We fly land and water surveys for public agencies and build the aircraft ourselves, for our own crews and our regional partners. Our crews lose much of the day to landing and swapping batteries. We need a solar fixed-wing unmanned survey aircraft that takes off from a paved or rolled strip, taxis under its own power, and points a camera at the ground while it cruises. Two people bring it in an estate car and put it together on site. They lift it by whatever is in reach and must be able to make it safe without going near a turning propeller. It flies in dry weather only.

Our workshop covers wood, metal and plastics, with welding, printing and board assembly. Outside suppliers cast, mould, laminate, form, extrude, machine and coat for us, and sell stock sections.

| Target or limit | Value |
|---|---|
| Volume | 50 a year |
| Span | 4.4 m |
| Take-off mass | 12 kg at most |
| Longest packed piece | 1.8 m |
| Cruise speed | about 15 m/s |
| Battery flight, no sun | 2 h at 195 W, 21.6 V nominal (our chargers) |
| Solar cells, rated | 200 W or more |
| Camera (given) | 0.1 kg, 29 × 29 × 60 mm, 12 V |
| Camera aim | any bearing, from the horizon to straight down |
| Loads | 4 g in flight, 3 g on landing |
| Ground turn | radius 1.5 m or less |
| Making safe | from outside, 400 mm or more from a propeller |
| Weather | dry, 0 to 35 °C, full sun |
| Airframe cost, without cells, battery and electronics | under €5,000 |

## Design

## What the numbers ask for

I take 10 kg as the design mass, so the weight is 98 N. At 4 g the wing lifts 392 N, or 89 N per metre of span. A 3 g landing adds about 200 N to the weight. For control loads I assume 25 m/s, where the air's pressure is ½ × 1.225 × 25² = 383 Pa.

Two hours at 195 W is 390 Wh. Six cells in series give 21.6 V. Five rows of 3.5 Ah hold 378 Wh, which is too little. Six rows hold 454 Wh and weigh 1.85 kg.

Thin-film gallium arsenide sheets give about 230 W/m², so 200 W needs 0.87 m². A chord of 330 mm leaves room for six sheets, 238 mm wide, ahead of the ailerons: 202 W. Sheets on the tail and its flaps add 24 W. The lift coefficient at 15 m/s is then about 0.5.

## Keeping the camera's view and the cells' area

| Choice | Taken | Alternative | Why it loses |
|---|---|---|---|
| Propeller | Pusher behind the wing | Tractor on the nose | A 406 mm disc turns ahead of the camera |
| Tail | Inverted V on two booms | Tailplane and two fins | More moving surfaces and servos; the V needs two and ties the booms together |
| Strut's foot | On the main leg, rising 13° | On the hull, rising about 5° | Flatter, so it steadies the wing less, and it leaves the legs free to spread |
| Wing | Plywood on carbon tubes | Moulded laminate shells | Moulds and hand lay-up for every skin, against the cost target |

The booms stand 1,420 mm apart, well clear of the disc, which passes 123 mm above the ground.

## A wing that comes apart

The centre wing is 1,460 mm long and stays on the pod. Each outer panel slides on with a bent aluminium joiner, locked by one M4 screw. A short rear pin sets its incidence.

The strut ends on a spring leg, so I count nothing for it in the wing's strength. It ties the leg to the wing and checks its spread on landing. At the joint the moment is 89 × 1.47² / 2 = 96 N m. The joiner, 15.9 mm with a 1.6 mm wall, has a section modulus of 233 mm³, which gives 413 MPa. That rules out 6061 (yield about 276 MPa); 7075-T6 yields near 500.

At the middle the moment is 216 N m. A front spar with two carbon caps, 15 × 3 mm and 22.8 mm apart, would see 211 MPa if it carried everything. Aluminium ribs 7.9 mm thick take legs, booms and struts to both tubes.

## Booms and tail

At 25 m/s and a lift coefficient of 1, a tail panel of 0.175 m² lifts 67 N, 54 N of it vertical. At 0.95 m behind the socket this bends a 21.9 × 20 mm boom with 51 N m: 163 MPa. A cable guide's screw hole on top, 45 mm behind the socket, raises that locally, so the booms must be proof-loaded as well. A union nut draws the tail onto each boom.

## Pod and landing gear

Four bolts hold the wing to a 9 mm plywood saddle; the rear two pass through the legs' bow. The pod hangs from the saddle by its bond on 648 mm² of frame edge, 0.3 MPa at 200 N if shared evenly. The battery hangs about 370 mm ahead of the wing frame and loads that frame's bond more; its share is still to be worked out. The battery sits in front to balance the motor.

The main legs are one aluminium bow, 6.35 mm thick. With 147 N at each wheel, 252 mm out from the leg screws, the moment is 37 N m. Across the two screw holes that is 178 MPa, below yield.

## Does each axis have enough?

| Axis | Needs | Has, lasting |
|---|---|---|
| Aileron, ±20° | about 0.17 N m at 25 m/s | 0.3 N m × 19/12 = 0.48 |
| Tail flap, ±25° | about 0.28 N m at 25 m/s | 0.3 × 16/12 = 0.40 |
| Nose steering, ±30° | 18 N × 0.8 × 0.033 m = 0.48 N m | 0.6 |
| Camera tilt | 0.1 kg, 30 mm off axis: 0.03 N m | 0.05 |
| Propeller | 195 W cruise, more to climb | 0.7 N m at 7,500 rpm = 550 W |

The surfaces' figures are air pressure × area × chord × an assumed 0.2 for the ailerons and 0.25 for the flaps. The steering figure assumes 18% of the weight on the nose wheel and a friction of 0.8. A brass weight behind the tilt axis offsets the camera. Pan is direct drive on the motor's own bearings, with a slip ring through its middle; in level flight gravity puts no torque on it, and it has 0.08 N m lasting. Wheels run on two ball bearings each.

## How the pieces are made

| Pieces | Material | Process |
|---|---|---|
| Wing skins | Plywood, 0.6 mm | Laser cut, hot bent |
| Ribs, frames, trays, stringers, motor beams, boom stands | Plywood | Laser cut, with tabs and notches that locate them |
| Leading edges, rear webs | Spruce | Sawn |
| Ailerons, flaps, trailing edges, tail cores | Foam | Sawn or routed, painted |
| Hull halves, hatch | ASA | Formed with draft, routed |
| Tips, fairings, nacelles, horns, covers, turret shells | PA12 | Powder printed |
| Sockets, nuts, hubs, strut ends | Aluminium 6061 | Turned, some milled |
| Panel joiners | Aluminium 7075 | Bent or turned, anodised |
| Leg bow | Aluminium 6061 | Laser cut, bent, edges broken for the hands that lift it |
| Nose stem, fork, collar, knuckle | Stainless 304 | Sawn, bent or turned; welded |
| Power and tracker boards | FR4 | Placed and reflowed |

At 50 a year, printing needs no tools for the many odd shapes, and the hull and hatch repay their forms. ASA stands sunlight. Tubes, cells, motors, servos, bearings, radios and connectors are bought.

## Leads and switches

Wing leads run behind the main spar, the compass's ahead of it, to one 24-pole plug under the hatch. Tail leads pass inside the booms, with a keyed plug at each end. Each half of the array has its own switch pole and tracker. An arming plug in the left flank breaks the motor's supply while the servos stay live. Hoses join the pitot tube and two static ports to the airspeed sensor and the barometer.

## Building and packing it

1. Thread ribs on the tubes, add stringers, close with skins.
2. Fit the nose leg to its frame, tab frames and trays together, fit boards, close the hull round them.
3. Fit motor and turret, then legs and centre wing.
4. On site: panels, struts, booms and a stand under each, tail, battery, propeller, hatch. The stands come away, and the arming plug goes in last.

The motor comes out aft with its bulkhead. The deck lifts off the boards on looped wires.

## Check against the brief

| Target | Verdict |
|---|---|
| 50 a year | Not shown: nothing needs tools beyond forms and jigs, but the hours for about one a week must be counted |
| Span 4.4 m | Met: 4.40 m |
| 12 kg | To be tested: design mass 10 kg, but my estimate of the pieces is 11.0 kg, which raises the stresses above and in the 4 g row by 10% and the landing's 200 N to 216 N |
| Packed 1.8 m | Met: outer panel with joiner, 1.62 m. Whether all the pieces go into one estate car, the pod and centre wing being 1.46 × 0.94 × 0.38 m, must be tried |
| 15 m/s | To be tested, like taxiing, take-off and climb, whose power must first be worked out |
| 2 h at 195 W, 21.6 V | Met with new, warm cells: 454 / 195 = 2.3 h. Whether 390 Wh, 86%, remain at 0 °C and with age must be measured; whether cruise takes 195 W is to be tested |
| Cells 200 W | Met: 226 W rated; the sloping tail and converter losses leave about cruise power only with the sun overhead |
| Camera | Met: 29 mm wide in a ball 37 mm wide inside, with room for its 60 mm length, on a 12 V supply |
| Aim | Missed near the horizon at some bearings: pan is endless and tilt runs from +20° to −90°, but the nose leg, the main legs and, looking aft, the propeller's disc cross the view. Only a turret that lowers well below the wheels in flight would clear it, at the cost of a lift and its mass: does the buyer need these bearings, or is turning the aircraft enough? |
| 4 g | To be tested: at the lock screw a centre tube of 18 × 16 mm, like the panels', would see 114 N m / 215 mm³ = 530 MPa alone. It is 20 × 16 mm, for 0.14 kg more, and alone sees 114 N m / 464 mm³ = 246 MPa, before counting the screw's hole, so the hole and the front spar's share need a proof load. The lower stringer just behind it stands 1 mm aft of the upper one to clear it. At the joiner's outer end a panel's own tube, with no front spar beside it, carries 89 × 1.32² / 2 = 78 N m and alone sees 360 MPa, so the proof load must bend the panels too. At 11 kg the joiner sees 454 MPa, within a tenth of its yield: a thicker wall must be worked out before release |
| 3 g | To be tested: the leg has margin, the saddle's bond needs a proof load |
| Turn 1.5 m | Met: about 1.2 m at the nose wheel, 1.4 m at the outer main wheel |
| Making safe | Met: about 500 mm ahead of the propeller |
| Weather | To be tested for heat, once the temperatures of the battery and of the foam and bonds under the cells are worked out for 35 °C; the hull is vented, not sealed |
| Cost | Not costed; plywood, stock tube and printing serve it, but the pieces must be priced before release |
| Lifting anywhere | To be tested at hatch, turret and foam edges, which may need marking or stiffening; at the tips two people bend the wing's middle with 54 × 2.2 = 119 N m, against 216 in flight |

With battery and hatch out, the balance point lies only about 15 mm ahead of the main axles. The aircraft stays on its nose wheel, but a light push tips it. So two stands come with it, and hold it whenever the tail is on and the battery is out: one under each boom, ahead of the union nut, each of two 9 mm plywood boards slotted into a cross, with a padded notch 349 mm above the ground. They never fly, so the model leaves them out. Plywood and formed sheet also weigh more than thin laminates would.

Open points, not yet in the model that follows:

- Blocked camera bearings: release waits for the buyer's answer.
- Panel joiners: release waits for a thicker wall.

design.py (build123d, millimetres) builds the pieces and their assembly, and ends with product, the parts list, where each made piece names the folder of its shop programs. Its other words: bodies: what moves as one, the first standing still; joins: how the copies of a body hold; joints: a tree, each at 0 in the pose drawn; loops: pins that close a linkage; rolls: how it runs on the floor; cables: drawn only; order: each copy with the way it comes from, and how far; show: about six seconds of the product at work; along: threaded on before the wire is fixed; yearly: how many are made in a year; spec: the ratings, loads, sizes and flows of such a product; drives: what moves each axis; tools: tool points with their payload. Part 1 of 5:

FILE: design.py
"""Solar survey aircraft: strut-braced wing, pusher pod, twin booms, inverted V-tail, tricycle gear and camera turret.
X runs along the span to the aircraft's left, Y aft from the wing's leading edge, Z up from the runway."""
import functools
from math import acos, atan2, ceil, cos, degrees, hypot, radians, sin, sqrt, tan

from build123d import *


SIDES = {"left": 1, "right": -1}
GLUE = 0.1  # bond line
BASE = (Align.CENTER, Align.CENTER, Align.MIN)
TOP = (Align.CENTER, Align.CENTER, Align.MAX)

# ---------------------------------------------------------------- wing
SPAN = 4400
CHORD = 330
WING_Z = 319  # the flat underside
CENTRE_HALF = 730
PANEL_GAP = 0.6
DIHEDRAL = 0.6
TIP_LENGTH = 100
PANEL_LENGTH = SPAN / 2 - TIP_LENGTH - CENTRE_HALF
SKIN = 0.6
UPPER_ARCS = [(5.6, 60), (80, 18), (250, 10), (900, 5), (900, 7.2)]  # radius and angle, from the leading edge aft
LOWER_ARCS = [(5.6, 78), (90, 12)]
LAND = 1  # straight between two arcs
HINGE_Y = 274  # skins end, ailerons and trailing edges begin
TRAILING_THICK, TRAILING_R = 1.4, 0.6
NOSE_STRIP = 12  # from the leading edge aft
WEB_WIDTH = 6
SPARS = {"main": (100, 13.8, 18, 16), "rear": (215, 10.4, 10, 8)}  # y, z, outside, bore of the carbon tubes
CENTRE_SPARS = {**SPARS, "main": (100, 13.8, 20, 16)}  # thicker, for the moment at the panels' lock screws
SPAR_STUB = 10  # the spars run on into the wing tip
CAP_Y, CAP = 66, (15, 3)  # carbon caps of the centre wing's front spar
STRINGER, STRINGER_LAP = (2, 6), 3  # thick and deep; how far it is let into the ribs
STRINGERS = [(108, 1), (148, 1), (184, 1), (228, 1), (109, -1), (146, -1), (208, -1)]  # y, and the upper or lower skin
PANEL_STRINGERS = [(CAP_Y, 1), (CAP_Y, -1), *STRINGERS]
JOINER, JOINER_LEAD_IN = (15.875, 1.6, 150), 0.8  # diameter, wall, length in each panel
REAR_JOINER, REAR_JOINER_NOSE, REAR_JOINER_SLOT = (7.8, 40, 4), (5, 6), (10, 8)  # diameter, bonded and free length; the point's diameter and length
REAR_SPAR_HALF = CENTRE_HALF - 12
JOINER_BEND_R = 200
RIB_THICK, BOLT_RIB_THICK, HARDPOINT_THICK = 3, 12, 7.94
RIB_WINDOWS = [(22, 52, 11, 11.8), (113, 143, 16, 13.6), (151, 180, 16, 13), (187, 205, 13, 12), (231, 260, 7, 8)]  # from, to, height, centre height
CENTRE_RIBS = (104, 200, 300, 400, 505, 610)
PANEL_RIBS = (110, 220, 330, 435, 535, 636, 740, 865, 990, 1115, 1240, PANEL_LENGTH - RIB_THICK / 2)
DUCT_Y, DUCT_Z, DUCT_D = 123, 13.6, 14  # cable way behind the main spar
WING_PLUG = (20, 9, 10)  # wide, high, deep
WING_BOLT_X, WING_BOLT_Y, WING_BOLT_SEAT = 28, (80, 192), (17, 15)
WING_WASHER, BOLT_PATCH_D, SADDLE_SPACER_D = (10, 5.3, 1), 16, 20
WING_BOLT_HOLE, LOCK_HOLE = 5.5, 4.5
LOCK_X, LOCK_Y, LOCK_BLOCK_ENDS = 598, SPARS["main"][0], (86, 114)  # near the joiner's tip, where it is hardly bent
FITTING_SCREW_Y, LEG_SCREW_Y = (140, 195), (170, 195)  # the fittings are the boom sockets and the strut lugs
HARDPOINT_TAPS = sorted({*FITTING_SCREW_Y, *LEG_SCREW_Y})
HARDPOINT_WINDOWS = [(DUCT_Y, DUCT_Z, DUCT_D), (156, 13.5, 15), (182.5, 11, 12)]  # y, z, diameter
HARDPOINT_ENDS = (85, 226)
BOOM_X, BOOM_Z = 710, 360
LEG_SCREW_X = 87
STRUT_X = 1280
SOLAR_Y, SOLAR_THICK = (22, 258), 0.4
CENTRE_SOLAR = (150, 520)  # start and length
PANEL_SOLAR, PANEL_SOLAR_LENGTH = (30, 695), 655
SOLAR_LEAD_D, SOLAR_LEAD_IN = 6, 30  # hole under the inboard end of each sheet
COMPASS_AT = (38, 12)  # in the right end of the centre wing, far from the motor's current
AILERON = (610, 1330)  # along the outer panel
AILERON_HORN_X = 667
HINGE_GAP, END_GAP, BEVEL = 0.8, 1.5, 30
TAPE_WIDTH, TAPE_LEG, TAPE_THICK = 20, 7, 0.2
# Wing tip: along the span, leading edge, trailing edge, rise
TIP_ROWS = [(0, 0, 330, 0), (20, 4, 330, 0), (45, 24, 336, 4), (70, 74, 348, 16), (88, 148, 360, 32), (TIP_LENGTH, 236, 368, 46)]
TIP_WALL, TIP_ROOM, TIP_EDGE = 1.1, 88, 2
TIP_SEAM, TIP_DOWEL, TIP_DOWEL_X, TIP_VENT = 258, 4, (15, 60), (263, 283, 5, 5.5)

# ---------------------------------------------------------------- booms
BOOM_SEAT, BOOM_BORE, BOOM_Y = 22, 20, (232, 1130)
BOOM_D = BOOM_SEAT - 0.1  # ground to slide
BOOM_LOCK_Y = 316
# Nacelle: y, half width, bottom, widest line, top
NACELLE_ROWS = [(-5, 2, 325.5, 327, 328.5), (4, 14, 322, 329, 341), (24, 18, 322, 335, 354), (60, 19.5, 322, 342, 365), (120, 20, 322, 349, 373),
                (180, 20, 324, 353, 376), (240, 18.5, 329, 356, 376), (294, 15.5, 343, 360, 376)]
NACELLE_WALL, SCREW_WELL_D = 1.8, 8
SOCKET_Y, SOCKET_D, COLLAR_D, COLLAR_LENGTH = (132, 330), 25, 31, 36
SOCKET_NOSE_D, SOCKET_NOSE_BORE, SOCKET_STEP_Y = 22, 16, 212  # the length that is screwed to the wing
FERRULE_Y, FERRULE_LENGTH, FERRULE_D = 1085, 12, 25
UNION_THREAD, UNION_PITCH, UNION_D, UNION_LIP, UNION_LENGTH = 28, 1.5, 34, 3, 25
UNION_BORE, UNION_THREAD_LENGTH, UNION_LOCK = 26.4, 12, 8
COUPLING_THREAD, COUPLING_SHANK_D, COUPLING_LENGTH = 15, 24.4, 55
BOOM_PLUG_LENGTH, BOOM_SHROUD, BOOM_KEY = 13, (16, 6.2, 7, 1.2), (3, 4)  # the shroud's diameter, flat, length and wall; the key's width and length
BOOM_DOWEL, BOOM_DOWEL_IN, BOOM_DOWEL_FLOOR = (2, 4), 10, 8.9  # it clocks a receptacle, so far behind its face and from its axis
GUIDE_Y, GUIDE_LENGTH, GUIDE_BORE, GUIDE_WALL = (375, 715), 6, 5, 1.2  # under the small screws on top of the boom

# ---------------------------------------------------------------- tail: X runs from the apex down to the boom, Z outward
APEX_Z = 889
TAIL_SLOPE = degrees(atan2(APEX_Z - BOOM_Z, BOOM_X))
TAIL_LENGTH = hypot(APEX_Z - BOOM_Z, BOOM_X)
TAIL_NOSE = (1366, 1114)  # leading edge at the apex and at the boom
TAIL_HALF = (6.2, 10.8)  # half thickness at the apex and at the boom
TAIL_HINGE_Y, TAIL_SWEEP, TAIL_HINGE_HALF = 1430, 7, 4.5
FLAP_CHORD, FLAP_TAPER, FLAP = 60, 3.7, (40, 866)  # the flap's ends along the hinge
TAIL_CORE = (30, 858)
TAIL_SPAR = ((12, 1387), (873, 1166))
TAIL_SPAR_D, TAIL_SPAR_BORE = 8, 6
TAIL_HORN_X = 798  # along the hinge
TAIL_BAY_Z = -10.3
TAIL_SOLAR, TAIL_SOLAR_CHORD = (70, 835), (0.38, 0.86)  # along the panel, and along the section's curve
FLAP_SOLAR = (75, 325, 12, 42)  # a narrow sheet on the upper third of the flap: along the hinge, and behind it
TAIL_RIBS, TAIL_RIB_WIDTH = (50, 170, 290, 410, 530, 645, 755, 853), 4  # between the pockets in the cores
TAIL_SKIN, TAIL_POCKET, TAIL_POCKET_WALL, TAIL_POCKET_R, TAIL_NOSE_SOLID = 2.4, 28, 2, 3.5, 11  # the pockets are narrow enough for the skin to bear a thumb
APEX_JOINER, APEX_JOINER_R, APEX_LEAD_IN = (5.9, 55), 16, 0.5  # diameter and length in each spar; its bend
TAIL_DUCT_D, TAIL_LEAD_D = 6, 6.35
TAIL_ROOT_Y, TAIL_ROOT_D, TAIL_ROOT_WALL, TAIL_ROOT_ROOMS = (1112, 1322), 28, 1.2, ((1127, 1160), (1176, 1319))
TAIL_CONE_LENGTH, TAIL_CONE_SPIGOT = 80, 7
APEX_PLATE_Y, APEX_PLATE_WIDTH, APEX_PLATE_THICK, APEX_PLATE_R = (1399, 1418), 10, 1.52, 2
APEX_SEAT_Z, APEX_SCREW_X, APEX_PLATE_END = -3, 16, 22

# ---------------------------------------------------------------- control linkage: origin under the servo's arm, on the skin
SERVO_CASE = (4, 39.5, -22, 8, 10)  # along its axis from and to, across from and to, thick
SERVO_LUGS, SERVO_LUG_THICK = ((28, -26), (28, 12)), 2
SERVO_Z, SERVO_ARM, SERVO_ARM_THICK, SERVO_LEAD_Y = 7, 12, 2, -8
BAY = (-13, 51, -36, 23)  # the frame's flange
BAY_COVER, BAY_ROOM = (-9, 47, -33, 19), (-3, 40.5, -30.5, 16.5)
BAY_SCREWS = ((-5, -30), (44, -30), (44, 16), (10, 16))
BAY_FLOOR, BAY_HEIGHT, COVER_THICK = 12.3, 13.5, 1
HORN_PIN, HORN_THICK = (-2.5, -7), 2  # from the front edge of the surface's underside
TORQUE_TUBE, TORQUE_TUBE_AT, HORN_EYE_D = (6, 5), (2.8, 4), 9.8  # outside and bore; its place is measured like the pin's
HORN_NOTCH = 9  # depth of the notch for the horn's eye
HORN_FOOT, HOOD, HOOD_WALL = (12, 22, 1), (-8.5, 6.5, -25, 10.8), 1.2  # the hood from and to, its front and its depth
ROD_D, ROD_BEND_R, ROD_OFFSET, ROD_LEG, ROD_LENGTH = 2, 4, 5.5, 9, 96
PIN_HOLE, CLIP_D, CLIP_THICK = 2.1, 5, 1.2
SMALL_PILOT, PILOT = 1.7, 2.3  # for tapping screws of 2.2 and 2.9

# ---------------------------------------------------------------- pod
POD_NOSE_Y = -427
# y, half width, keel, widest line, top
POD_ROWS = [(POD_NOSE_Y, 0, 191, 191, 191), (-413, 27, 175, 194, 220), (-391, 45, 171, 200, 243), (-350, 64, 168, 208, 271), (-280, 78, 166, 217, 299),
            (-180, 88, 165, 224, 321), (-80, 91, 168, 228, 334), (20, 88, 177, 232, 341), (120, 76, 196, 240, 343), (220, 57, 227, 268, 344),
            (330, 36, 268, 302, 347), (420, 25, 301, 326, 350), (450, 22, 307, 329, 350)]
POD_FULLNESS = (2.4, 2.6)  # above and below the widest line; 2 is an ellipse
POD_Y, POD_WALL, POD_DRAFT, POD_SEAM = (-422, 420), 1.2, 2, 0.18
HATCH_Z, HATCH_END, HATCH_GAP, HATCH_END_GAP = 245, 90, 0.5, 1
HATCH_SCREWS = ((0, -361), (-33, -204), (33, -204))
HATCH_WING_GAP, HATCH_HOLE = 1, 3.4
HATCH_RAIL_Y, HATCH_SLIDE = -100, 105  # where the rails begin; how far the hatch slides before it lifts
ROOT_BLEND, ROOT_BLEND_GAP = [(50, 24), (64, 13), (78, 6), (92, 2.8), (104, 1.8)], 0.3  # from the middle, and how far it stands off the wing
SADDLE_END, TRIM_R, TRIM_CORNER_R = 336, 4.8, 1.6
FAIRING_START, FAIRING_EDGE = 196, 1.2
ROOT_BLEND_LIP = 9  # on top of the wing the blend ends so far aft, in a blunt edge
NOSE_PLUG_SPIGOT = 10
NOSE_PLUG_LAND = 0.9  # the least thickness at the rims of cap and spigot; the bond fills the seam flush
PITOT_D, PITOT_OUT, PITOT_IN = 4, 14, 30
STATIC_Y, STATIC_D, STATIC_BARBS = -372, 3, (18, 4.5)  # where the flank is at the free air's pressure; the barbs' length and distance from the wall
VENT_AT, VENT_D = (207, 299), 8
PLY, SADDLE_THICK, TAB = 3, 9, 20
FRAMES = {"nose": -336, "battery": -212, "turret": -89, "wing": 94, "rear": 236}  # front faces
FRAME_THICK = {name: 2 * PLY if name in ("nose", "wing") else PLY for name in FRAMES}  # doubled where the nose leg and the wing pull
FRAME_RIM = 12
LONGERON_Z, LONGERON_WIDTH, LONGERON_END = HATCH_Z + HATCH_GAP - GLUE - PLY, 7, 170
GROMMET_BORE, GROMMET_FLANGE = 11.8, (17, 1)
# Trays: frames at the ends, underside, half width, tabs' distance from the middle
TRAYS = {"battery": ("nose", "battery", 186, 50, 22), "turret": ("battery", "turret", 224, 66, 44), "avionics": ("turret", "wing", 205, 58, 32), "controller": ("wing", "rear", 256, 36, 20)}
SADDLE_Y, SADDLE_HALF, SADDLE_TAIL_HALF = (64, 246), 45, 35
FRAME_TOPS = {"nose": HATCH_Z - 1, "battery": BOOM_Z, "turret": HATCH_Z - 1, "wing": WING_Z - 1, "rear": WING_Z - 1}
SADDLE_SEATS = {"wing": 39, "rear": 30}  # half width where it is notched into these frames
NOSE_WAY_AT, NOSE_WAY_D = (56, 209), 12  # in the nose frame, for the hoses and the steering servo's plug
THRUST_Z, BULKHEAD_Y, BULKHEAD_THICK, BULKHEAD_HEIGHT = 326, 409.5, 9.53, 29
BEAM_X, BEAM_TONGUE_Z, BEAM_WINDOW, BEAM_ACCESS_D = 18, (263, 293), (252, 322, 279, 299, 9), 7  # inner face of the motor's beams; holes in the hull for their screws
MOTOR_D, MOTOR_LENGTH, MOTOR_HOLES, MOTOR_ADAPTER = 42, 45, 25, 8
PROP_D, PROP_PITCH, PROP_HUB, PROP_HUB_D, PROP_STUD = 406, 203, 12, 28, 6
PROP_CHORDS = [(10, 20, 7), (30, 30, 6.5), (60, 43, 5), (100, 40, 3.8), (150, 29, 2.4), (185, 18, 1.5), (PROP_D / 2, 7, 0.9)]  # radius, chord, thickness
BATTERY, BATTERY_BOARD, BATTERY_Y, STRAP = (113, 113, 68), (70, 90, 7), -271, (20, 1.5)
BATTERY_PAD, BATTERY_PAD_Z = (84, 14, 3), 225
STANDOFF, DECK_POST, BOARD = 8, 50, 1.6
POWER_BOARD, POWER_BOARD_Y, TRACKER_BOARD, TRACKER_AT = (100, 70), -45, (52, 66), (28, 29)
BOARD_HOLE_IN, BOARD_CORNER = 4, 2
# Pin 1 of each plug on the boards
POWER_PLUGS = {"battery": (24, -25), "motor": (24, 25), "left tracker": (5, 28), "right tracker": (-6, 28), "turret": (-34.5, -23.5), "nose": (-34.5, -15.5),
               "left wing": (-34.5, -8), "right wing": (-34.5, 3.5), "pulses": (-34, 10.8), "autopilot": (-34, 18)}
WIRE_HOLE, WIRE_PITCH = 4.4, 14  # the battery's and the motor's wires are soldered in
TRACKER_PLUGS = {"array": (-13, -26.5), "battery": (13, -27.3)}
DECK_HALF, DECK_Y, SHELF_Y = 57, (-95, -3), 66
BATTERY_SOCKET_AT, GPS_AT, AUTOPILOT_AT, HARNESS_AT = (22, -80), (30, -42), (-19, -49), (-20, 78)
HARNESS, HARNESS_DEPTH, SOCKET_SCREW_X = (37, 8, 16), (6, 10), 12.5  # the wing's plug; its socket's floor and foot under the shelf; the XT60 sockets' screws
SWITCH_WINDOW, SWITCH_FLOOR_X, SWITCH_Y, ARMING_Y = (-81, -9, 207, 237, 4.8), 81, -63, -28  # in the left flank, 500 ahead of the propeller
MODULES = {"autopilot": (44, 82, 13), "motor controller": (34, 72, 16), "gimbal controller": (32, 40, 9), "data radio": (28, 54, 13), "receiver": (18, 40, 9), "airspeed sensor": (18, 24, 10),
           "compass": (20, 24, 9)}
TRAY_MODULES = {"gimbal controller": (-48, 0, 0), "data radio": (50, 0, 0), "receiver": (-5, 42, 90), "airspeed sensor": (0, -42, 90)}  # x, y from the turret's axis, turn
CONTROLLER_Y = 150
GPS, PAD, XT60, TEE_NUT = (50, 14), (40, 70, 4), (15.5, 8), (17, 6.5, 8, 1.2)  # the tee nut's flange, barrel, height and sheet
PLUG_GRIP = 0.02
SWITCH_CUT, SWITCH_PIVOT, SWITCH_TILT, SWITCH_TABS = (28.5, 22), 1.1, 8, ((0, -5.5), (0, 5.5), (10, -5.5), (10, 5.5))

# ---------------------------------------------------------------- landing gear
MAIN_WHEEL = dict(at=(339, 247, 39), tyre=78, wide=26, hub=34, hub_wide=22, bearing=(5, 11, 5), ring=6.9, spacer=7)
NOSE_WHEEL = dict(at=(0, -345, 25), tyre=50, wide=17, hub=22, hub_wide=15, bearing=(4, 9, 4), ring=5.6, spacer=4)
LEG_THICK, LEG_BEND_R = 6.35, 24
LEG_EDGE = 0.4  # the cut edges are broken, since the crew lifts the aircraft by its legs
LEG_KNEE_X, LEG_ANKLE_Z = 115, 69  # corners of the blade's middle line
LEG_ROOT_WIDTH, LEG_FOOT_WIDTH = 40, 19
SADDLE_Z = WING_Z - LEG_THICK - SADDLE_THICK  # the legs' bow passes between saddle and wing
BLOCK_UP, BLOCK_PIN, BLOCK_SCREW = 23, 13, 7  # from the ankle along the leg; the pin above the leg; screws from the middle
BLOCK_SIZE, BLOCK_SLOT, BLOCK_FLOOR, EYE_R, EYE_THICK = (24, 16), 6.5, 6, 6.5, 6.3
LUG_DROP, LUG_BASE, LUG_WIDTH, LUG_EAR, LUG_SLOT = 13, 3, 12, 4, 8.1
FOOT_PIN_HOLE, HEAD_PIN_HOLE, AXLE_HOLE = 4.1, 5.1, 5.1
ROD_END_OUT = 20  # from the pin to the sleeve
STRUT_D, STRUT_BORE = 18, 16
FOOT_NECK, SLEEVE_NOSE, SLEEVE_LENGTH, SPIGOT = 22, 17, 26, 24
BAND_FROM_PIN, BAND_WIDTH = 185, 8
STEM_AT, STEM_RAKE, STEM_D, STEM_Z = (0, -358, 168), 7, 7.938, (-108, 61.6)
KNUCKLE_D, KNUCKLE_LENGTH = 14, 14
FORK_THICK, FORK_BEND_R, FORK_CROWN, FORK_END_R = 1.52, 2, 18, 5.5
BARREL_D, BARREL_LENGTH, BUSH = 17, 56, (8, 10, 7.5, 15, 1)  # bore, seat, length, flange, flange thickness
STEM_COLLAR, STEM_FLATS, STEM_THREAD, STEM_WASHER = (14, 7), 6, 9, (9, 4.3, 0.8)
STEER_ARM, STEER_ARM_THICK, STEER_HUB_R, STEER_DISC_R = 16, 4.76, 8, 12
STEER_RANGE, STEER_STOP, STEER_LUG_ANGLE = 30, 35, 20  # each way
STEER_SERVO_Y, STEER_CASE, STEER_TOWER, STEER_EARS, STEER_EAR_Z = -20, (-7.5, 27.5, 15, 33), 5, (-11, 31), -11  # the case from and to, wide and high
SET_SCREW_LENGTH = 4
NOSE_BLOCK_SCREWS, NOSE_INSERT, COUNTERSINK_D = [(x, z) for x in (-12, 12) for z in (194, 214)], 6, 6.8  # on the nose frame, above the battery's tray

# ---------------------------------------------------------------- turret: origin where the pan and tilt axes cross
TURRET_AT, TURRET_PAN = (0, -150, 122), 8
DOME_R, DOME_WALL, DOME_SLOT, DOME_SLOT_TOP, DOME_SLOT_BACK, TURRET_HOLE = 56, 2, 34, 29, 22, 118
BALL_R, BALL_HALF, BALL_WALL, BALL_BOSS = 52, 21, 2.5, 6
BALL_SCREWS = ((22, 36), (22, -36), (-30, -30), (-30, 30))  # y, z
WINDOW_D, WINDOW_Y, WINDOW_THICK = 26, -48, 2
CAMERA, CAMERA_LENS, CAMERA_SCREWS = (29, -32, 14), (20, 14), ((-23, -9), (-23, 9))  # square, from and to; lens across and long
YOKE_THICK, YOKE_BEND_R, YOKE_LEG, YOKE_WEB = 2.66, 3, 17, 33
DOME_SCREWS = [(x, y) for x in (-27, 27) for y in (-40, 40)]
PAN_MOTOR, TILT_MOTOR = (44, 19, 13, 30, 3), (33, 18, 6, 20, 2.5)  # diameter, height, bore, circle and thread of its four screws
TILT_BEARING, TILT_RING, TILT_AXLE_SCREW, TILT_FLANGE = (8, 16, 5), 10.6, 9, (24, 2)
TILT_RANGE, TILT_OVERRUN, TILT_STOP_R, TILT_STOP_D, TILT_AXLE_BORE = (-90, 20), 3, 27, 8, 5.5
TILT_WEIGHT, TILT_WEIGHT_Y = (15.875, 36.8), 36
TURRET_PLATE, DAMPER_AT, DAMPER = (74, 58), (31, 23), (10, 12)
TURRET_SOCKET, TURRET_PLUG, TURRET_SOCKET_AT = (6.4, 2.7, 10), (4.6, 1.8, 12), (-16, 42)  # diameter, flat and length; y and z on the yoke's leg
SLIP_RING_D, SLIP_RING_SCREW = 12.4, 9.5


def sind(angle):
    return sin(radians(angle))


def cosd(angle):
    return cos(radians(angle))


def tand(angle):
    return tan(radians(angle))


def between(a, b, part):
    return a + (b - a) * part


def smooth(knots, values, t):
    """The value at t on a curve through the given ones that never overshoots them."""
    rates = [(b - a) / (v - u) for a, b, u, v in zip(values, values[1:], knots, knots[1:])]
    slopes = [rates[0], *(2 * p * q / (p + q) if p * q > 0 else 0 for p, q in zip(rates, rates[1:])), rates[-1]]
    k = min(max(sum(t >= u for u in knots) - 1, 0), len(knots) - 2)
    h = knots[k + 1] - knots[k]
    s = (t - knots[k]) / h
    return (1 + 2 * s) * (1 - s) ** 2 * values[k] + s * (1 - s) ** 2 * h * slopes[k] + s * s * (3 - 2 * s) * values[k + 1] + s * s * (s - 1) * h * slopes[k + 1]


def outline(points, plane=Plane.XY):
    """A closed polygon on a plane."""
    with BuildSketch(plane) as sketch:
        with BuildLine():
            Polyline(*points, close=True)
        make_face()
    return sketch.sketch


def patch(x0, x1, y0, y1, radius=0):
    """A rectangle from its edges."""
    with BuildSketch() as sketch:
        with Locations(((x0 + x1) / 2, (y0 + y1) / 2)):
            RectangleRounded(x1 - x0, y1 - y0, radius) if radius else Rectangle(x1 - x0, y1 - y0)
    return sketch.sketch


def turned(profile):
    """A solid of revolution about Z from (diameter, z) corners."""
    with BuildPart() as part:
        revolve(outline([(d / 2, z) for d, z in profile], Plane.XZ), Axis.Z)
    return part.part


def tube(outside, bore, length):
    with BuildPart() as part:
        with BuildSketch():
            Circle(outside / 2)
            Circle(bore / 2, mode=Mode.SUBTRACT)
        extrude(amount=length)
    return part.part


def mirrored(piece):
    with BuildPart() as part:
        add(mirror(piece, Plane.YZ, mode=Mode.PRIVATE))
    return part.part


def sided(side, place):
    """A place on the left as it is on the given side."""
    if side > 0:
        return place
    p = Plane(place)
    return Location(Plane((-p.origin.X, p.origin.Y, p.origin.Z), x_dir=(p.x_dir.X, -p.x_dir.Y, -p.x_dir.Z), z_dir=(-p.z_dir.X, p.z_dir.Y, p.z_dir.Z)))


def both(*places, half_turn=False, flip=False):
    """Places on the left, then on the right; a piece that is symmetric fore and aft takes a half turn there, and a flat one is flipped end for end."""
    return [sided(side, place) * Rot(0, 180 * (flip and side < 0), 180 * (half_turn and side < 0)) for side in SIDES.values() for place in places]


def square(circle):
    """Four points on a circle, between the axes."""
    return [(circle / 2 * cosd(a), circle / 2 * sind(a)) for a in range(45, 360, 90)]


def plate(section, thickness, plane=Plane.XY):
    with BuildPart() as part:
        with BuildSketch(plane):
            add(section)
        extrude(amount=thickness)
    return part.part


def facing(origin, direction):
    """A place whose Z points the given way."""
    return Location(Plane(origin, z_dir=direction))


def spot(place, *point):
    return (place * Pos(*point)).position


def way(place, *direction):
    return spot(place, *direction) - place.position


AFT, AHEAD, SPANWISE, OVER = Rot(-90, 0, 0), Rot(90, 0, 0), Rot(0, 90, 0), Rot(180, 0, 0)  # turn a piece's Z to +Y, -Y, +X and -Z


# ================================================================ wing: the pieces lie along X, with Z = 0 on the underside
NOSE_Z = LOWER_ARCS[0][0] * sind(LOWER_ARCS[0][1]) + LAND * sind(LOWER_ARCS[1][1]) + LOWER_ARCS[1][0] * (1 - cosd(LOWER_ARCS[1][1]))


@functools.cache
def contour(up):
    """The upper (1) or lower (-1) surface as stations (y, z, heading, run from the leading edge); arcs and straights take turns."""
    y, z, heading, run = 0, NOSE_Z, 90 * up, 0
    arcs, stations = UPPER_ARCS if up > 0 else LOWER_ARCS, [(y, z, heading, run)]
    for k, (radius, angle) in enumerate(arcs):
        chord, mean = 2 * radius * sind(angle / 2), heading - up * angle / 2
        y, z, heading, run = y + chord * cosd(mean), z + chord * sind(mean), heading - up * angle, run + radius * radians(angle)
        stations.append((y, z, heading, run))
        land = LAND if k < len(arcs) - 1 else (HINGE_Y - y) / cosd(heading)
        y, z, run = y + land * cosd(heading), z + land * sind(heading), run + land
        stations.append((y, z, heading, run))
    return stations


def surface_z(y, up=1):
    """Height of the wing's surface at y."""
    stations = contour(up)
    k = min(max(sum(y >= s[0] for s in stations) - 1, 0), len(stations) - 2)
    y0, z0, heading, _ = stations[k]
    if k % 2:
        return z0 + (y - y0) * tand(heading)
    radius = (UPPER_ARCS if up > 0 else LOWER_ARCS)[k // 2][0]
    return z0 - up * radius * cosd(heading) + up * sqrt(max(radius ** 2 - (y - y0 - up * radius * sind(heading)) ** 2, 0))


def under_skin(y, up):
    """A place in the section on the inner face of a skin; its Y points into the wing."""
    slope = degrees(atan2(surface_z(y + 1, up) - surface_z(y - 1, up), 2))
    return Pos(y, surface_z(y, up)) * Rot(0, 0, slope + 180 * (up > 0)) * Pos(0, SKIN + GLUE)


def surface_line(up, depth, first=0):
    """The contour from one of its stations aft, a depth inside the surface."""
    points = [(y + up * depth * sind(h), z - up * depth * cosd(h)) for y, z, h, _ in contour(up)]
    with BuildLine() as line:
        for k, (a, b) in enumerate(zip(points[first:], points[first + 1:]), first):
            Line(a, b) if k % 2 else TangentArc(a, b, tangent=(cosd(contour(up)[k][2]), sind(contour(up)[k][2])))
    return line.line, points[first], points[-1]


def layer(up, outer, inner):
    """The section of a layer between two depths, behind the nose radius."""
    (a, a0, a1), (b, b0, b1) = surface_line(up, outer, 1), surface_line(up, inner, 1)
    with BuildSketch() as sketch:
        with BuildLine():
            add([a, b])
            Line(a0, b0)
            Line(a1, b1)
        make_face()
    return sketch.sketch


def aerofoil(depth, end=HINGE_Y):
    """The whole section, a depth inside the surface, as far aft as end."""
    (upper, _, a), (lower, _, b) = surface_line(1, depth), surface_line(-1, depth)
    with BuildSketch() as sketch:
        with BuildLine():
            add([upper, lower])
            Polyline(a, *([(CHORD - depth, TRAILING_THICK - depth), (CHORD - depth, depth)] if end > HINGE_Y else []), b)
        make_face()
        if end < HINGE_Y:
            add(patch(-CHORD, end, -CHORD, CHORD), mode=Mode.INTERSECT)
    return sketch.sketch


def spanned(section, start, length):
    """A section in (y, z), run along X."""
    with BuildPart() as part:
        with BuildSketch(Plane.YZ.offset(start)):
            add(section)
        extrude(amount=length)
    return part.part


CENTRE = Pos(0, 0, WING_Z)
KINK = (CENTRE_HALF + PANEL_GAP / 2, 0, WING_Z + SPARS["main"][1])
PANEL = Pos(KINK) * Rot(0, -DIHEDRAL, 0) * Pos(PANEL_GAP / 2, 0, -SPARS["main"][1])
PANEL_STRUT_X = STRUT_X - CENTRE_HALF
HINGE_Z, HINGE_SLOPE = surface_z(HINGE_Y), 0.2 - contour(1)[-1][2]
BOOM_LEAD_X = BOOM_X - 11

AILERON_SECTION = [(HINGE_Y + HINGE_GAP, surface_z(HINGE_Y + HINGE_GAP)), (CHORD, TRAILING_THICK), (CHORD, 0), (HINGE_Y + HINGE_GAP + HINGE_Z * tand(BEVEL), 0)]
TRAILING_SECTION = [(HINGE_Y + GLUE, HINGE_Z), (CHORD, TRAILING_THICK), (CHORD, 0), (HINGE_Y + GLUE, 0)]
WEB_SECTION = [(y, z) for y, z in ((HINGE_Y - WEB_WIDTH, surface_z(HINGE_Y - WEB_WIDTH) - SKIN - GLUE), (HINGE_Y, HINGE_Z - SKIN - GLUE), (HINGE_Y, SKIN + GLUE), (HINGE_Y - WEB_WIDTH, SKIN + GLUE))]
# Strips that are cut from lengths of their section: corners and length.
STRIPS = {"centre web": (WEB_SECTION, 2 * CENTRE_HALF), "panel web": (WEB_SECTION, PANEL_LENGTH),
          "centre trailing edge": (TRAILING_SECTION, 2 * CENTRE_HALF), "panel trailing edge": (TRAILING_SECTION, AILERON[0] - END_GAP),
          "tip trailing edge": (TRAILING_SECTION, PANEL_LENGTH - AILERON[1] - END_GAP), "aileron": (AILERON_SECTION, AILERON[1] - AILERON[0])}


def bay_place(horn):
    """The servo bay that a pushrod reaches from a horn's pin (y, z above the bay's skin): y of the servo's axis."""
    return horn[0] - sqrt(ROD_LENGTH ** 2 - (horn[1] - SERVO_Z + SERVO_ARM) ** 2)


AILERON_HORN = Pos(AILERON_HORN_X, AILERON_SECTION[3][0], -GLUE)
AILERON_BAY_Y = bay_place(tuple(spot(AILERON_HORN, 0, *HORN_PIN))[1:])
HORN_SEATS = {"aileron": Pos(-sum(AILERON) / 2, 0, 0) * AILERON_HORN}

# Holes in the skins: x, y, diameter
CENTRE_UPPER_HOLES = [(s * x, y, d) for s in (1, -1) for x, y, d in [*[(WING_BOLT_X, y, 11) for y in WING_BOLT_Y], *[(BOOM_X, y, 4.5) for y in FITTING_SCREW_Y],
                                                                     (BOOM_LEAD_X, DUCT_Y, 9), (CENTRE_SOLAR[0] + SOLAR_LEAD_IN, DUCT_Y, SOLAR_LEAD_D)]]
CENTRE_LOWER_HOLES = [(s * x, y, d) for s in (1, -1) for x, y, d in [*[(WING_BOLT_X, y, WING_BOLT_HOLE) for y in WING_BOLT_Y], *[(LEG_SCREW_X, y, 4.5) for y in LEG_SCREW_Y], (LOCK_X, LOCK_Y, 8.5)]]  # the lock screw's head sits on its block
CENTRE_LOWER_HOLES += [(0, DUCT_Y, 26), (0, COMPASS_AT[0], 9)]  # for the leads
PANEL_UPPER_HOLES = [(x + SOLAR_LEAD_IN, DUCT_Y, SOLAR_LEAD_D) for x in PANEL_SOLAR]
PANEL_LOWER_HOLES = [(PANEL_STRUT_X, y, 4.5) for y in FITTING_SCREW_Y]
PANEL_WINDOW = (AILERON_HORN_X + BAY_COVER[0] - 0.3, AILERON_HORN_X + BAY_COVER[1] + 0.3, AILERON_BAY_Y + BAY_COVER[2] - 0.3, AILERON_BAY_Y + BAY_COVER[3] + 0.3, 3.3)


def wing_skin(up, start, length, holes, window=None):
    with BuildPart() as skin:
        add(spanned(layer(up, 0, SKIN), start, length))
        with BuildSketch():
            for x, y, d in holes:
                with Locations((x, y)):
                    Circle(d / 2)
            if window:
                add(patch(*window))
        extrude(amount=CHORD / 2, both=True, mode=Mode.SUBTRACT)
    return skin.part


def make_centre_upper_skin():
    return wing_skin(1, -CENTRE_HALF, 2 * CENTRE_HALF, CENTRE_UPPER_HOLES)


def make_centre_lower_skin():
    return wing_skin(-1, -CENTRE_HALF, 2 * CENTRE_HALF, CENTRE_LOWER_HOLES)


def make_left_upper_skin():
    return wing_skin(1, 0, PANEL_LENGTH, PANEL_UPPER_HOLES)


def make_right_upper_skin():
    return mirrored(make_left_upper_skin())


def make_left_lower_skin():
    return wing_skin(-1, 0, PANEL_LENGTH, PANEL_LOWER_HOLES, PANEL_WINDOW)


def make_right_lower_skin():
    return mirrored(make_left_lower_skin())


CAP_PLACES = [under_skin(CAP_Y, up) * Pos(0, CAP[1] / 2 + GLUE * (up > 0)) for up in (1, -1)]
SHEAR_WEB_Z = (CAP_PLACES[1].position.Y + CAP[1] / 2 + GLUE, CAP_PLACES[0].position.Y - CAP[1] / 2 - GLUE)
# The ribs that a comb spaces: x and thickness
CENTRE_STATIONS = [(side * x, thick) for side in SIDES.values() for thick, xs in ((RIB_THICK, (*CENTRE_RIBS, CENTRE_HALF - RIB_THICK / 2)), (BOLT_RIB_THICK, (WING_BOLT_X,)),
                                                                                   (HARDPOINT_THICK, (LEG_SCREW_X, LOCK_X, BOOM_X))) for x in xs]
PANEL_STATIONS = [*[(x, RIB_THICK) for x in (RIB_THICK / 2, *PANEL_RIBS)], (PANEL_STRUT_X, HARDPOINT_THICK)]


def stringer_notches(stringers):
    with BuildSketch() as notches:
        with Locations(*[under_skin(*at) for at in stringers]):
            Rectangle(STRINGER[0] + 2 * GLUE, 2 * (STRINGER_LAP + GLUE))
    return notches.sketch


def rib_section(windows, centre=False):
    """A rib between the nose strip and the rear web, threaded on both tubes; one of the centre wing is notched for the front spar."""
    with BuildSketch() as rib:
        add(aerofoil(SKIN + GLUE, HINGE_Y - WEB_WIDTH - GLUE))
        add(patch(-1, NOSE_STRIP + GLUE, -1, CHORD), mode=Mode.SUBTRACT)
        add(stringer_notches(STRINGERS if centre else PANEL_STRINGERS), mode=Mode.SUBTRACT)
        if centre:
            with Locations(*CAP_PLACES):
                add(patch(-CAP[0] / 2 - GLUE, CAP[0] / 2 + GLUE, -CAP[1], CAP[1] / 2 + GLUE), mode=Mode.SUBTRACT)
            with Locations((CAP_Y, sum(SHEAR_WEB_Z) / 2 - GLUE)):
                Rectangle(STRINGER[0] + 2 * GLUE, 20, align=(Align.CENTER, Align.MIN), mode=Mode.SUBTRACT)
        for y, z, d, _ in (CENTRE_SPARS if centre else SPARS).values():
            with Locations((y, z)):
                Circle(d / 2 + GLUE, mode=Mode.SUBTRACT)
        for y0, y1, height, z in windows:
            with Locations(((y0 + y1) / 2, z)):
                SlotOverall(y1 - y0, height, mode=Mode.SUBTRACT)
    return rib.sketch


def make_rib():
    return spanned(rib_section(RIB_WINDOWS), -RIB_THICK / 2, RIB_THICK)


def make_centre_rib():
    return spanned(rib_section(RIB_WINDOWS, centre=True), -RIB_THICK / 2, RIB_THICK)


def root_rib_section(centre=False):
    with BuildSketch() as rib:
        add(rib_section([], centre))
        with Locations((DUCT_Y, DUCT_Z)):
            Rectangle(WING_PLUG[0] + 2 * GLUE, WING_PLUG[1] + 2 * GLUE, mode=Mode.SUBTRACT)
        if centre:
            wide, _, high = MODULES["compass"]
            with Locations(COMPASS_AT):
                Rectangle(wide + 2 * GLUE, high + 2 * GLUE, mode=Mode.SUBTRACT)
            with Locations(SPARS["rear"][:2]):
                Circle(SPARS["rear"][2] / 2 + 1)
                SlotOverall(*REAR_JOINER_SLOT, mode=Mode.SUBTRACT)
    return rib.sketch


def make_root_rib():  # closes a panel's end and holds its plug
    return spanned(root_rib_section(), -RIB_THICK / 2, RIB_THICK)


def make_centre_root_rib():  # its slot takes the rear joiner, whatever the pitch of the spars
    return spanned(root_rib_section(centre=True), -RIB_THICK / 2, RIB_THICK)


def comb_section(ends, depth, lap, stations):
    """A strip along X from Y = 0 to its depth, notched down to the lap for each rib."""
    with BuildSketch() as comb:
        add(patch(*ends, 0, depth))
        for x, thick in stations:
            add(patch(x - thick / 2 - GLUE, x + thick / 2 + GLUE, lap, depth), mode=Mode.SUBTRACT)
    return comb.sketch


SHEAR_WEB_DEPTH = SHEAR_WEB_Z[1] - SHEAR_WEB_Z[0]
COMBS = {"centre stringer": ((-CENTRE_HALF, CENTRE_HALF), STRINGER[1], STRINGER_LAP, CENTRE_STATIONS), "panel stringer": ((0, PANEL_LENGTH), STRINGER[1], STRINGER_LAP, PANEL_STATIONS),
         "shear web": ((-CENTRE_HALF, CENTRE_HALF), SHEAR_WEB_DEPTH, SHEAR_WEB_DEPTH / 2, [at for at in CENTRE_STATIONS if at[1] != HARDPOINT_THICK])}


def comb(name):
    return plate(comb_section(*COMBS[name]), STRINGER[0], Plane.XY.offset(-STRINGER[0] / 2))


def make_centre_stringer():  # keeps the skin from buckling, and spaces the ribs while the glue sets
    return comb("centre stringer")


def make_panel_stringer():
    return comb("panel stringer")


def make_shear_web():  # between the caps of the front spar
    return comb("shear web")


def make_spar_cap():
    with BuildPart() as cap:
        Box(2 * CENTRE_HALF, CAP[1], CAP[0])
    return cap.part


def bolt_rib_section():
    with BuildSketch() as rib:
        add(rib_section(RIB_WINDOWS[:2], centre=True))
        for y, seat in zip(WING_BOLT_Y, WING_BOLT_SEAT):
            add(patch(y - 6, y + 6, seat, CHORD), mode=Mode.SUBTRACT)  # the bolt's head lies under the skin
    return rib.sketch


def make_bolt_rib():
    with BuildPart() as rib:
        add(spanned(bolt_rib_section(), -BOLT_RIB_THICK / 2, BOLT_RIB_THICK))
        with Locations(*[(0, y) for y in WING_BOLT_Y]):
            Hole(WING_BOLT_HOLE / 2)
    return rib.part


def make_wing_washer():
    return tube(*WING_WASHER)


def make_bolt_patch():  # keeps the rain out of a wing bolt's well
    with BuildPart() as disc:
        Cylinder(BOLT_PATCH_D / 2, TAPE_THICK, align=BASE)
    return disc.part


def hardpoint_bores(spars):
    return [*[(y, z, d + 2 * GLUE) for y, z, d, _ in spars.values()], *HARDPOINT_WINDOWS]


def hardpoint_section(ends=HARDPOINT_ENDS):
    with BuildSketch() as rib:
        add(aerofoil(SKIN + GLUE))
        add(patch(*ends, -1, CHORD), mode=Mode.INTERSECT)
        add(stringer_notches(STRINGERS), mode=Mode.SUBTRACT)
    return rib.sketch


def hardpoint(spars):  # ties legs, struts and booms to both spars; three M4 threads
    with BuildPart() as rib:
        add(spanned(hardpoint_section(), -HARDPOINT_THICK / 2, HARDPOINT_THICK))
        for y, z, d in hardpoint_bores(spars):
            with Locations(Pos(0, y, z) * SPANWISE):
                Hole(d / 2)
        with Locations(*[(0, y) for y in HARDPOINT_TAPS]):
            Hole(4 / 2)
    return rib.part


def make_hardpoint():  # in the centre wing, for legs and booms
    return hardpoint(CENTRE_SPARS)


def make_strut_hardpoint():  # in the outer panels
    return hardpoint(SPARS)


def make_lock_block():  # M4 for the screw that pins the main joiner
    y, z, d = hardpoint_bores(CENTRE_SPARS)[0]
    with BuildPart() as block:
        add(spanned(hardpoint_section(LOCK_BLOCK_ENDS), -HARDPOINT_THICK / 2, HARDPOINT_THICK))
        with Locations(Pos(0, y, z) * SPANWISE):
            Hole(d / 2)
        with Locations((0, LOCK_Y)):
            Hole(4 / 2)
    return block.part


def make_grommet():  # lines the cable way of a hardpoint
    (flange, thick), outside = GROMMET_FLANGE, DUCT_D - 2 * GLUE
    return turned([(GROMMET_BORE, thick), (flange, thick), (flange, 0), (outside, 0), (outside, -HARDPOINT_THICK), (GROMMET_BORE, -HARDPOINT_THICK)])


def strip_section(name):
    with BuildSketch() as section:
        add(outline(STRIPS[name][0]))
        if "web" not in name:
            fillet(section.vertices().group_by(Axis.X)[-1], TRAILING_R)
        if name in HORN_SEATS:
            with Locations(tuple(spot(HORN_SEATS[name], 0, *TORQUE_TUBE_AT))[1:]):
                Circle((TORQUE_TUBE[0] + GLUE) / 2, mode=Mode.SUBTRACT)
    return section.sketch


def horn_eye(by=0):
    """The plan of the eye that grips a torque tube, run out through the bevel."""
    with BuildSketch() as eye:
        SlotCenterPoint((0, -HORN_EYE_D / 2), (0, TORQUE_TUBE_AT[0]), HORN_EYE_D + 2 * by)
    return eye.sketch


def horn_notch(name):
    """At the horn's seat, square to the strip's top."""
    (y0, z0), (y1, z1), *_ = STRIPS[name][0]
    return Pos(HORN_SEATS[name].position) * Rot(degrees(atan2(z1 - z0, y1 - y0)), 0, 0)


def strip(name):
    with BuildPart() as length:
        add(spanned(strip_section(name), -STRIPS[name][1] / 2, STRIPS[name][1]))
        if name in HORN_SEATS:
            extrude(horn_notch(name) * horn_eye(GLUE), HORN_NOTCH, both=True, mode=Mode.SUBTRACT)
    return length.part


def make_centre_web():
    return strip("centre web")


def make_panel_web():
    return strip("panel web")


def make_centre_trailing_edge():
    return strip("centre trailing edge")


def make_panel_trailing_edge():
    return strip("panel trailing edge")


def make_tip_trailing_edge():
    return strip("tip trailing edge")


def make_aileron():  # the left one; hinged along its top edge, bevelled below
    return strip("aileron")


def make_right_aileron():
    return mirrored(make_aileron())


def make_aileron_tube():  # carries the horn's torque along the aileron
    return tube(*TORQUE_TUBE, STRIPS["aileron"][1])


def nose_section():
    """The leading edge, rebated for both skins."""
    with BuildSketch() as nose:
        add(aerofoil(0, NOSE_STRIP))
        for up in (1, -1):
            add(layer(up, -1, SKIN + GLUE), mode=Mode.SUBTRACT)
    return nose.sketch


def make_centre_nose_strip():
    return spanned(nose_section(), -CENTRE_HALF, 2 * CENTRE_HALF)


def make_panel_nose_strip():
    return spanned(nose_section(), -PANEL_LENGTH / 2, PANEL_LENGTH)


def make_centre_main_spar():  # cross-drilled for the panels' lock screws
    with BuildPart() as spar:
        with Locations(Pos(-CENTRE_HALF, 0, 0) * SPANWISE):
            add(tube(*CENTRE_SPARS["main"][2:], 2 * CENTRE_HALF))
        with Locations((LOCK_X, 0), (-LOCK_X, 0)):
            Hole(LOCK_HOLE / 2)
    return spar.part


def make_centre_rear_spar():
    return tube(*SPARS["rear"][2:], 2 * REAR_SPAR_HALF)


def make_panel_main_spar():
    return tube(*SPARS["main"][2:], PANEL_LENGTH + SPAR_STUB)


def make_panel_rear_spar():
    return tube(*SPARS["rear"][2:], PANEL_LENGTH + SPAR_STUB)


JOINER_LOCK = KINK[0] - LOCK_X


def kinked(d, wall, reach, angle, radius, lead_in):
    """A rod or tube with one bend; its legs meet at the origin, the first along X."""
    short = radius * tand(angle / 2)
    with BuildPart() as rod:
        with BuildLine(Plane.XZ) as path:
            Line((-reach, 0), (-short, 0))
            TangentArc((-short, 0), (short * cosd(angle), short * sind(angle)), tangent=(1, 0))
            Line((short * cosd(angle), short * sind(angle)), (reach * cosd(angle), reach * sind(angle)))
        with BuildSketch(Plane.YZ.offset(-reach)):
            Circle(d / 2)
            if wall:
                Circle(d / 2 - wall, mode=Mode.SUBTRACT)
        sweep(path=path.wire())
        chamfer([end.outer_wire().edge() for end in rod.faces().filter_by(GeomType.PLANE)], lead_in)
    return rod.part


def make_main_joiner():  # kinked by the dihedral; its lock screw holds it upright while the outer panel is bonded on
    with BuildPart() as joiner:
        add(kinked(*JOINER, DIHEDRAL, JOINER_BEND_R, JOINER_LEAD_IN))
        with Locations((-JOINER_LOCK, 0)):
            Hole(LOCK_HOLE / 2)
    return joiner.part


REAR_JOINER_PROFILE = [(REAR_JOINER[0] - 1, -REAR_JOINER[1]), (REAR_JOINER[0], 0.5 - REAR_JOINER[1]), (REAR_JOINER[0], REAR_JOINER[2]), (REAR_JOINER_NOSE[0], REAR_JOINER[2] + REAR_JOINER_NOSE[1])]


def make_rear_joiner():  # a short straight pin that sets the panel's incidence
    return turned([(0, REAR_JOINER_PROFILE[0][1]), *REAR_JOINER_PROFILE, (0, REAR_JOINER_PROFILE[-1][1])])


def solar_sheet(length):
    """Thin-film cells, laminated and bonded to the upper skin."""
    with BuildSketch() as film:
        add(layer(1, -SOLAR_THICK - GLUE, -GLUE))
        add(patch(*SOLAR_Y, 0, CHORD), mode=Mode.INTERSECT)
    return spanned(film.sketch, -length / 2, length)


def make_centre_solar_sheet():
    return solar_sheet(CENTRE_SOLAR[1])


def make_panel_solar_sheet():
    return solar_sheet(PANEL_SOLAR_LENGTH)


def tip_row(x):
    return [smooth([r[0] for r in TIP_ROWS], [r[k] for r in TIP_ROWS], x) for k in (1, 2, 3)]


def tip_z(x, y, up):
    """The wing's surface, shrunk and raised toward the tip, where its trailing edge is a little blunter."""
    nose, tail, rise = tip_row(x)
    size = (tail - nose) / CHORD
    return rise + size * surface_z((y - nose) / size, up) + (up > 0) * (TIP_EDGE - size * surface_z(CHORD)) * (y - nose) / (tail - nose) * x / TIP_LENGTH


def tip_section(x, wall):
    """With a wall, the room inside."""
    (nose, tail, rise), inset = tip_row(x), wall * (1 + 1.3 * (x / TIP_LENGTH) ** 2)
    front, back = (nose + 4 * inset, between(nose, tail, 0.9)) if wall else (nose, tail)
    stations = [between(front, back, f) for f in (0.004, 0.015, 0.04, 0.09, 0.16, 0.27, 0.4, 0.55, 0.7, 0.85, 1)]
    upper, lower = ([(x, y, tip_z(x, y, up) - up * inset) for y in stations] for up in (1, -1))
    with BuildLine() as line:
        if wall:
            Spline(*upper)
            Spline(*lower)
            Line(upper[0], lower[0])
        else:
            Spline(*upper[::-1], (x, front, rise + NOSE_Z * (tail - nose) / CHORD), *lower)
        Line(upper[-1], lower[-1])
    return Face(line.wire())


TIP_DOWELS = [Pos(x, TIP_SEAM, (tip_z(x, TIP_SEAM, 1) + tip_z(x, TIP_SEAM, -1)) / 2) * AFT for x in TIP_DOWEL_X]


@functools.cache
def wing_tip():
    """A hollow shell with sockets for the spars' ends, and a double wall at its seam."""
    with BuildPart() as tip:
        loft([tip_section(TIP_LENGTH * (1 - (1 - k / 12) ** 1.6), 0) for k in range(13)])
        with BuildPart(mode=Mode.SUBTRACT):
            loft([tip_section(between(TIP_WALL, TIP_ROOM, 1 - (1 - k / 10) ** 1.3), TIP_WALL) for k in range(11)])
            with Locations((0, TIP_SEAM)):
                Box(2 * TIP_LENGTH, 2 * TIP_WALL, 2 * TIP_LENGTH, mode=Mode.SUBTRACT)
            for y, z, d, _ in SPARS.values():
                with Locations(Pos(0, y, z) * SPANWISE):
                    Box(40, d + 3, SPAR_STUB + TIP_WALL, align=BASE, mode=Mode.SUBTRACT)
                    Cylinder(d / 2 + GLUE, SPAR_STUB, align=BASE)
            with BuildSketch(Plane.YZ):
                for y0, y1, height, z in (*RIB_WINDOWS[:4], TIP_VENT):
                    with Locations(((y0 + y1) / 2, z)):
                        SlotOverall(y1 - y0, height)
            extrude(amount=2 * TIP_WALL)
    return tip.part

def make_left_wing_tip():  # in two lengths for the printer
    with BuildPart() as front:
        add(wing_tip())
        split(bisect_by=Plane.XZ.offset(-TIP_SEAM))
        with Locations(*TIP_DOWELS):
            Cylinder(TIP_DOWEL / 2 + GLUE, 4 * TIP_WALL, mode=Mode.SUBTRACT)
    return front.part


def make_left_winglet():  # the tip's raised rear part
    with BuildPart() as rear:
        add(wing_tip())
        split(bisect_by=Plane.XZ.offset(-TIP_SEAM), keep=Keep.BOTTOM)
        with Locations(*TIP_DOWELS):
            Cone(TIP_DOWEL / 2 - 0.3, TIP_DOWEL / 2, 3, align=TOP)
    return rear.part


def make_right_wing_tip():
    return mirrored(make_left_wing_tip())


def make_right_winglet():
    return mirrored(make_left_winglet())


def hinge_tape(name, slope):
    """Two strips, stuck back to back in the gap: one lies on top, the other on both faces of the bevel. The top falls aft by the slope."""
    (top, *_, foot), length = STRIPS[name]
    bevel, inner = degrees(atan2(foot[0] - top[0], top[1] - foot[1])), (HINGE_GAP - TAPE_THICK - GLUE) / 2
    with BuildSketch() as section:
        add(patch(-TAPE_WIDTH / 2, TAPE_WIDTH / 2, 0, TAPE_THICK))
        with Locations(Pos(-inner, 0) * Rot(0, 0, slope), Pos(inner - GLUE, 0) * Rot(0, 0, slope + bevel)):
            add(patch(-TAPE_THICK / 2, TAPE_THICK / 2, -TAPE_LEG, TAPE_THICK / 2))
    return spanned(section.sketch, -length / 2, length)


def make_aileron_tape():
    return hinge_tape("aileron", HINGE_SLOPE)


def wing_plug(pins):
    """Array and servo leads cross the panel joint; the face lies on X = 0."""
    with BuildPart() as plug:
        with Locations((WING_PLUG[2] / 2, 0)):
            Box(WING_PLUG[2], *WING_PLUG[:2])
        with BuildSketch(Plane.YZ):
            with GridLocations(3.4, 1, 5, 1):
                Circle(1)
        extrude(amount=-5 if pins else 5.5, mode=Mode.ADD if pins else Mode.SUBTRACT)
    return plug.part


def make_wing_plug():
    return wing_plug(True)


def make_wing_receptacle():
    return wing_plug(False)


# ================================================================ booms: the turned pieces lie along Z, which points aft
def nacelle_body(start, end, wall=0, count=30):
    knots = [sqrt(r[0] - NACELLE_ROWS[0][0] + 0.2) for r in NACELLE_ROWS]
    sections = []
    for k in range(count + 1):
        at = between(sqrt(start - NACELLE_ROWS[0][0] + 0.2), sqrt(end - NACELLE_ROWS[0][0] + 0.2), k / count)
        y, (half, keel, widest, top) = at ** 2 + NACELLE_ROWS[0][0] - 0.2, (smooth(knots, [r[n] for r in NACELLE_ROWS], at) for n in (1, 2, 3, 4))
        sections.append(egg_face((y, half - wall, keel + wall, widest, top - 1.1 * wall), (2.2, 2.2)).outer_wire())
    return Solid.make_loft(sections)


def wing_room():
    """The wing with its bond line, and all that lies under it."""
    with BuildSketch() as room:
        add(aerofoil(-GLUE, CHORD))
        add(patch(-GLUE, CHORD + GLUE, -20, TRAILING_THICK))
        add(patch(-GLUE, HINGE_Y, -20, NOSE_Z))
    return CENTRE * spanned(room.sketch, -100, 200)


def dowel_keyway(start, end):
    """Along a boom's axis, for the end of a dowel that stands proud."""
    half = BOOM_DOWEL[0] / 2 + GLUE
    return plate(patch(-half, half, -BOOM_DOWEL_FLOOR - BOOM_DOWEL[1] - GLUE, 0), end - start, Plane.XY.offset(start))


def make_nacelle():  # fairs the boom's socket and beds it on the wing; the tail's leads rise inside it
    front = SOCKET_Y[0] - 2
    with BuildPart() as nacelle:
        add(nacelle_body(NACELLE_ROWS[0][0], NACELLE_ROWS[-1][0]))
        with BuildPart(mode=Mode.SUBTRACT):
            add(nacelle_body(20, SOCKET_STEP_Y + 1, NACELLE_WALL))
            extrude(patch(-COLLAR_D, COLLAR_D, front, SOCKET_Y[1]), BOOM_Z - SOCKET_NOSE_BORE / 2, mode=Mode.SUBTRACT)  # the socket's cradle
        with Locations(*[(0, y, BOOM_Z) for y in FITTING_SCREW_Y]):
            Cylinder(SCREW_WELL_D / 2, 30, align=BASE, mode=Mode.SUBTRACT)
            Cylinder(4.5 / 2, 30, align=TOP, mode=Mode.SUBTRACT)
        for y, d in ((front - 1, SOCKET_NOSE_D), (SOCKET_STEP_Y - 2, SOCKET_D)):
            with Locations(Pos(0, y, BOOM_Z) * AFT):
                Cylinder(d / 2 + GLUE, SOCKET_Y[1] - y, align=BASE, mode=Mode.SUBTRACT)
        add(Pos(0, 0, BOOM_Z) * AFT * dowel_keyway(SOCKET_STEP_Y, SOCKET_Y[1]), mode=Mode.SUBTRACT)
        add(wing_room(), mode=Mode.SUBTRACT)
    return nacelle.part


SOCKET_LENGTH, SOCKET_STEP = SOCKET_Y[1] - SOCKET_Y[0], SOCKET_STEP_Y - SOCKET_Y[0]
SOCKET_FLOOR = BOOM_Y[0] - BOOM_PLUG_LENGTH - 1 - SOCKET_Y[0]  # the end of the reamed seat
SOCKET_PROFILE = [(SOCKET_NOSE_D - 1, 0), (SOCKET_NOSE_D, 0.5), (SOCKET_NOSE_D, SOCKET_STEP - 1.5), (SOCKET_D, SOCKET_STEP), (SOCKET_D, SOCKET_LENGTH - COLLAR_LENGTH),
                  (COLLAR_D, SOCKET_LENGTH - COLLAR_LENGTH), (COLLAR_D, SOCKET_LENGTH - 5), (SOCKET_D + 1, SOCKET_LENGTH), (BOOM_SEAT + 1, SOCKET_LENGTH), (BOOM_SEAT, SOCKET_LENGTH - 0.5),
                  (BOOM_SEAT, SOCKET_FLOOR), (BOOM_SEAT - 0.5, SOCKET_FLOOR), (BOOM_SEAT - 0.5, SOCKET_FLOOR - 1),
                  (SOCKET_NOSE_BORE, SOCKET_FLOOR - 1 - (BOOM_SEAT - 0.5 - SOCKET_NOSE_BORE) / 2 / tand(59)), (SOCKET_NOSE_BORE, 0)]
FERRULE_PROFILE = [(FERRULE_D, 0), (FERRULE_D, FERRULE_LENGTH), (BOOM_SEAT + 1, FERRULE_LENGTH), (BOOM_SEAT, FERRULE_LENGTH - 0.5), (BOOM_SEAT, 0)]
UNION_PROFILE = [(UNION_D - 4, 0), (UNION_D, 2), (UNION_D, UNION_LENGTH - 1), (UNION_D - 2, UNION_LENGTH), (UNION_THREAD, UNION_LENGTH), (UNION_THREAD, UNION_LENGTH - UNION_THREAD_LENGTH),
                 (UNION_BORE, UNION_LENGTH - UNION_THREAD_LENGTH), (UNION_BORE, UNION_LIP), (BOOM_SEAT + 0.4, UNION_LIP), (BOOM_SEAT + 0.4, 0)]
COUPLING_PROFILE = [(UNION_THREAD - 2, 0), (UNION_THREAD, 1), (UNION_THREAD, COUPLING_THREAD), (COUPLING_SHANK_D, COUPLING_THREAD), (COUPLING_SHANK_D, COUPLING_LENGTH - 0.4),
                    (COUPLING_SHANK_D - 0.8, COUPLING_LENGTH), (BOOM_SEAT, COUPLING_LENGTH), (BOOM_SEAT, 0.5), (BOOM_SEAT + 1, 0)]
COUPLING_Y = FERRULE_Y + FERRULE_LENGTH
SOCKET_DOWEL, COUPLING_DOWEL = BOOM_Y[0] - BOOM_DOWEL_IN - SOCKET_Y[0], BOOM_Y[1] + GLUE + BOOM_DOWEL_IN - COUPLING_Y
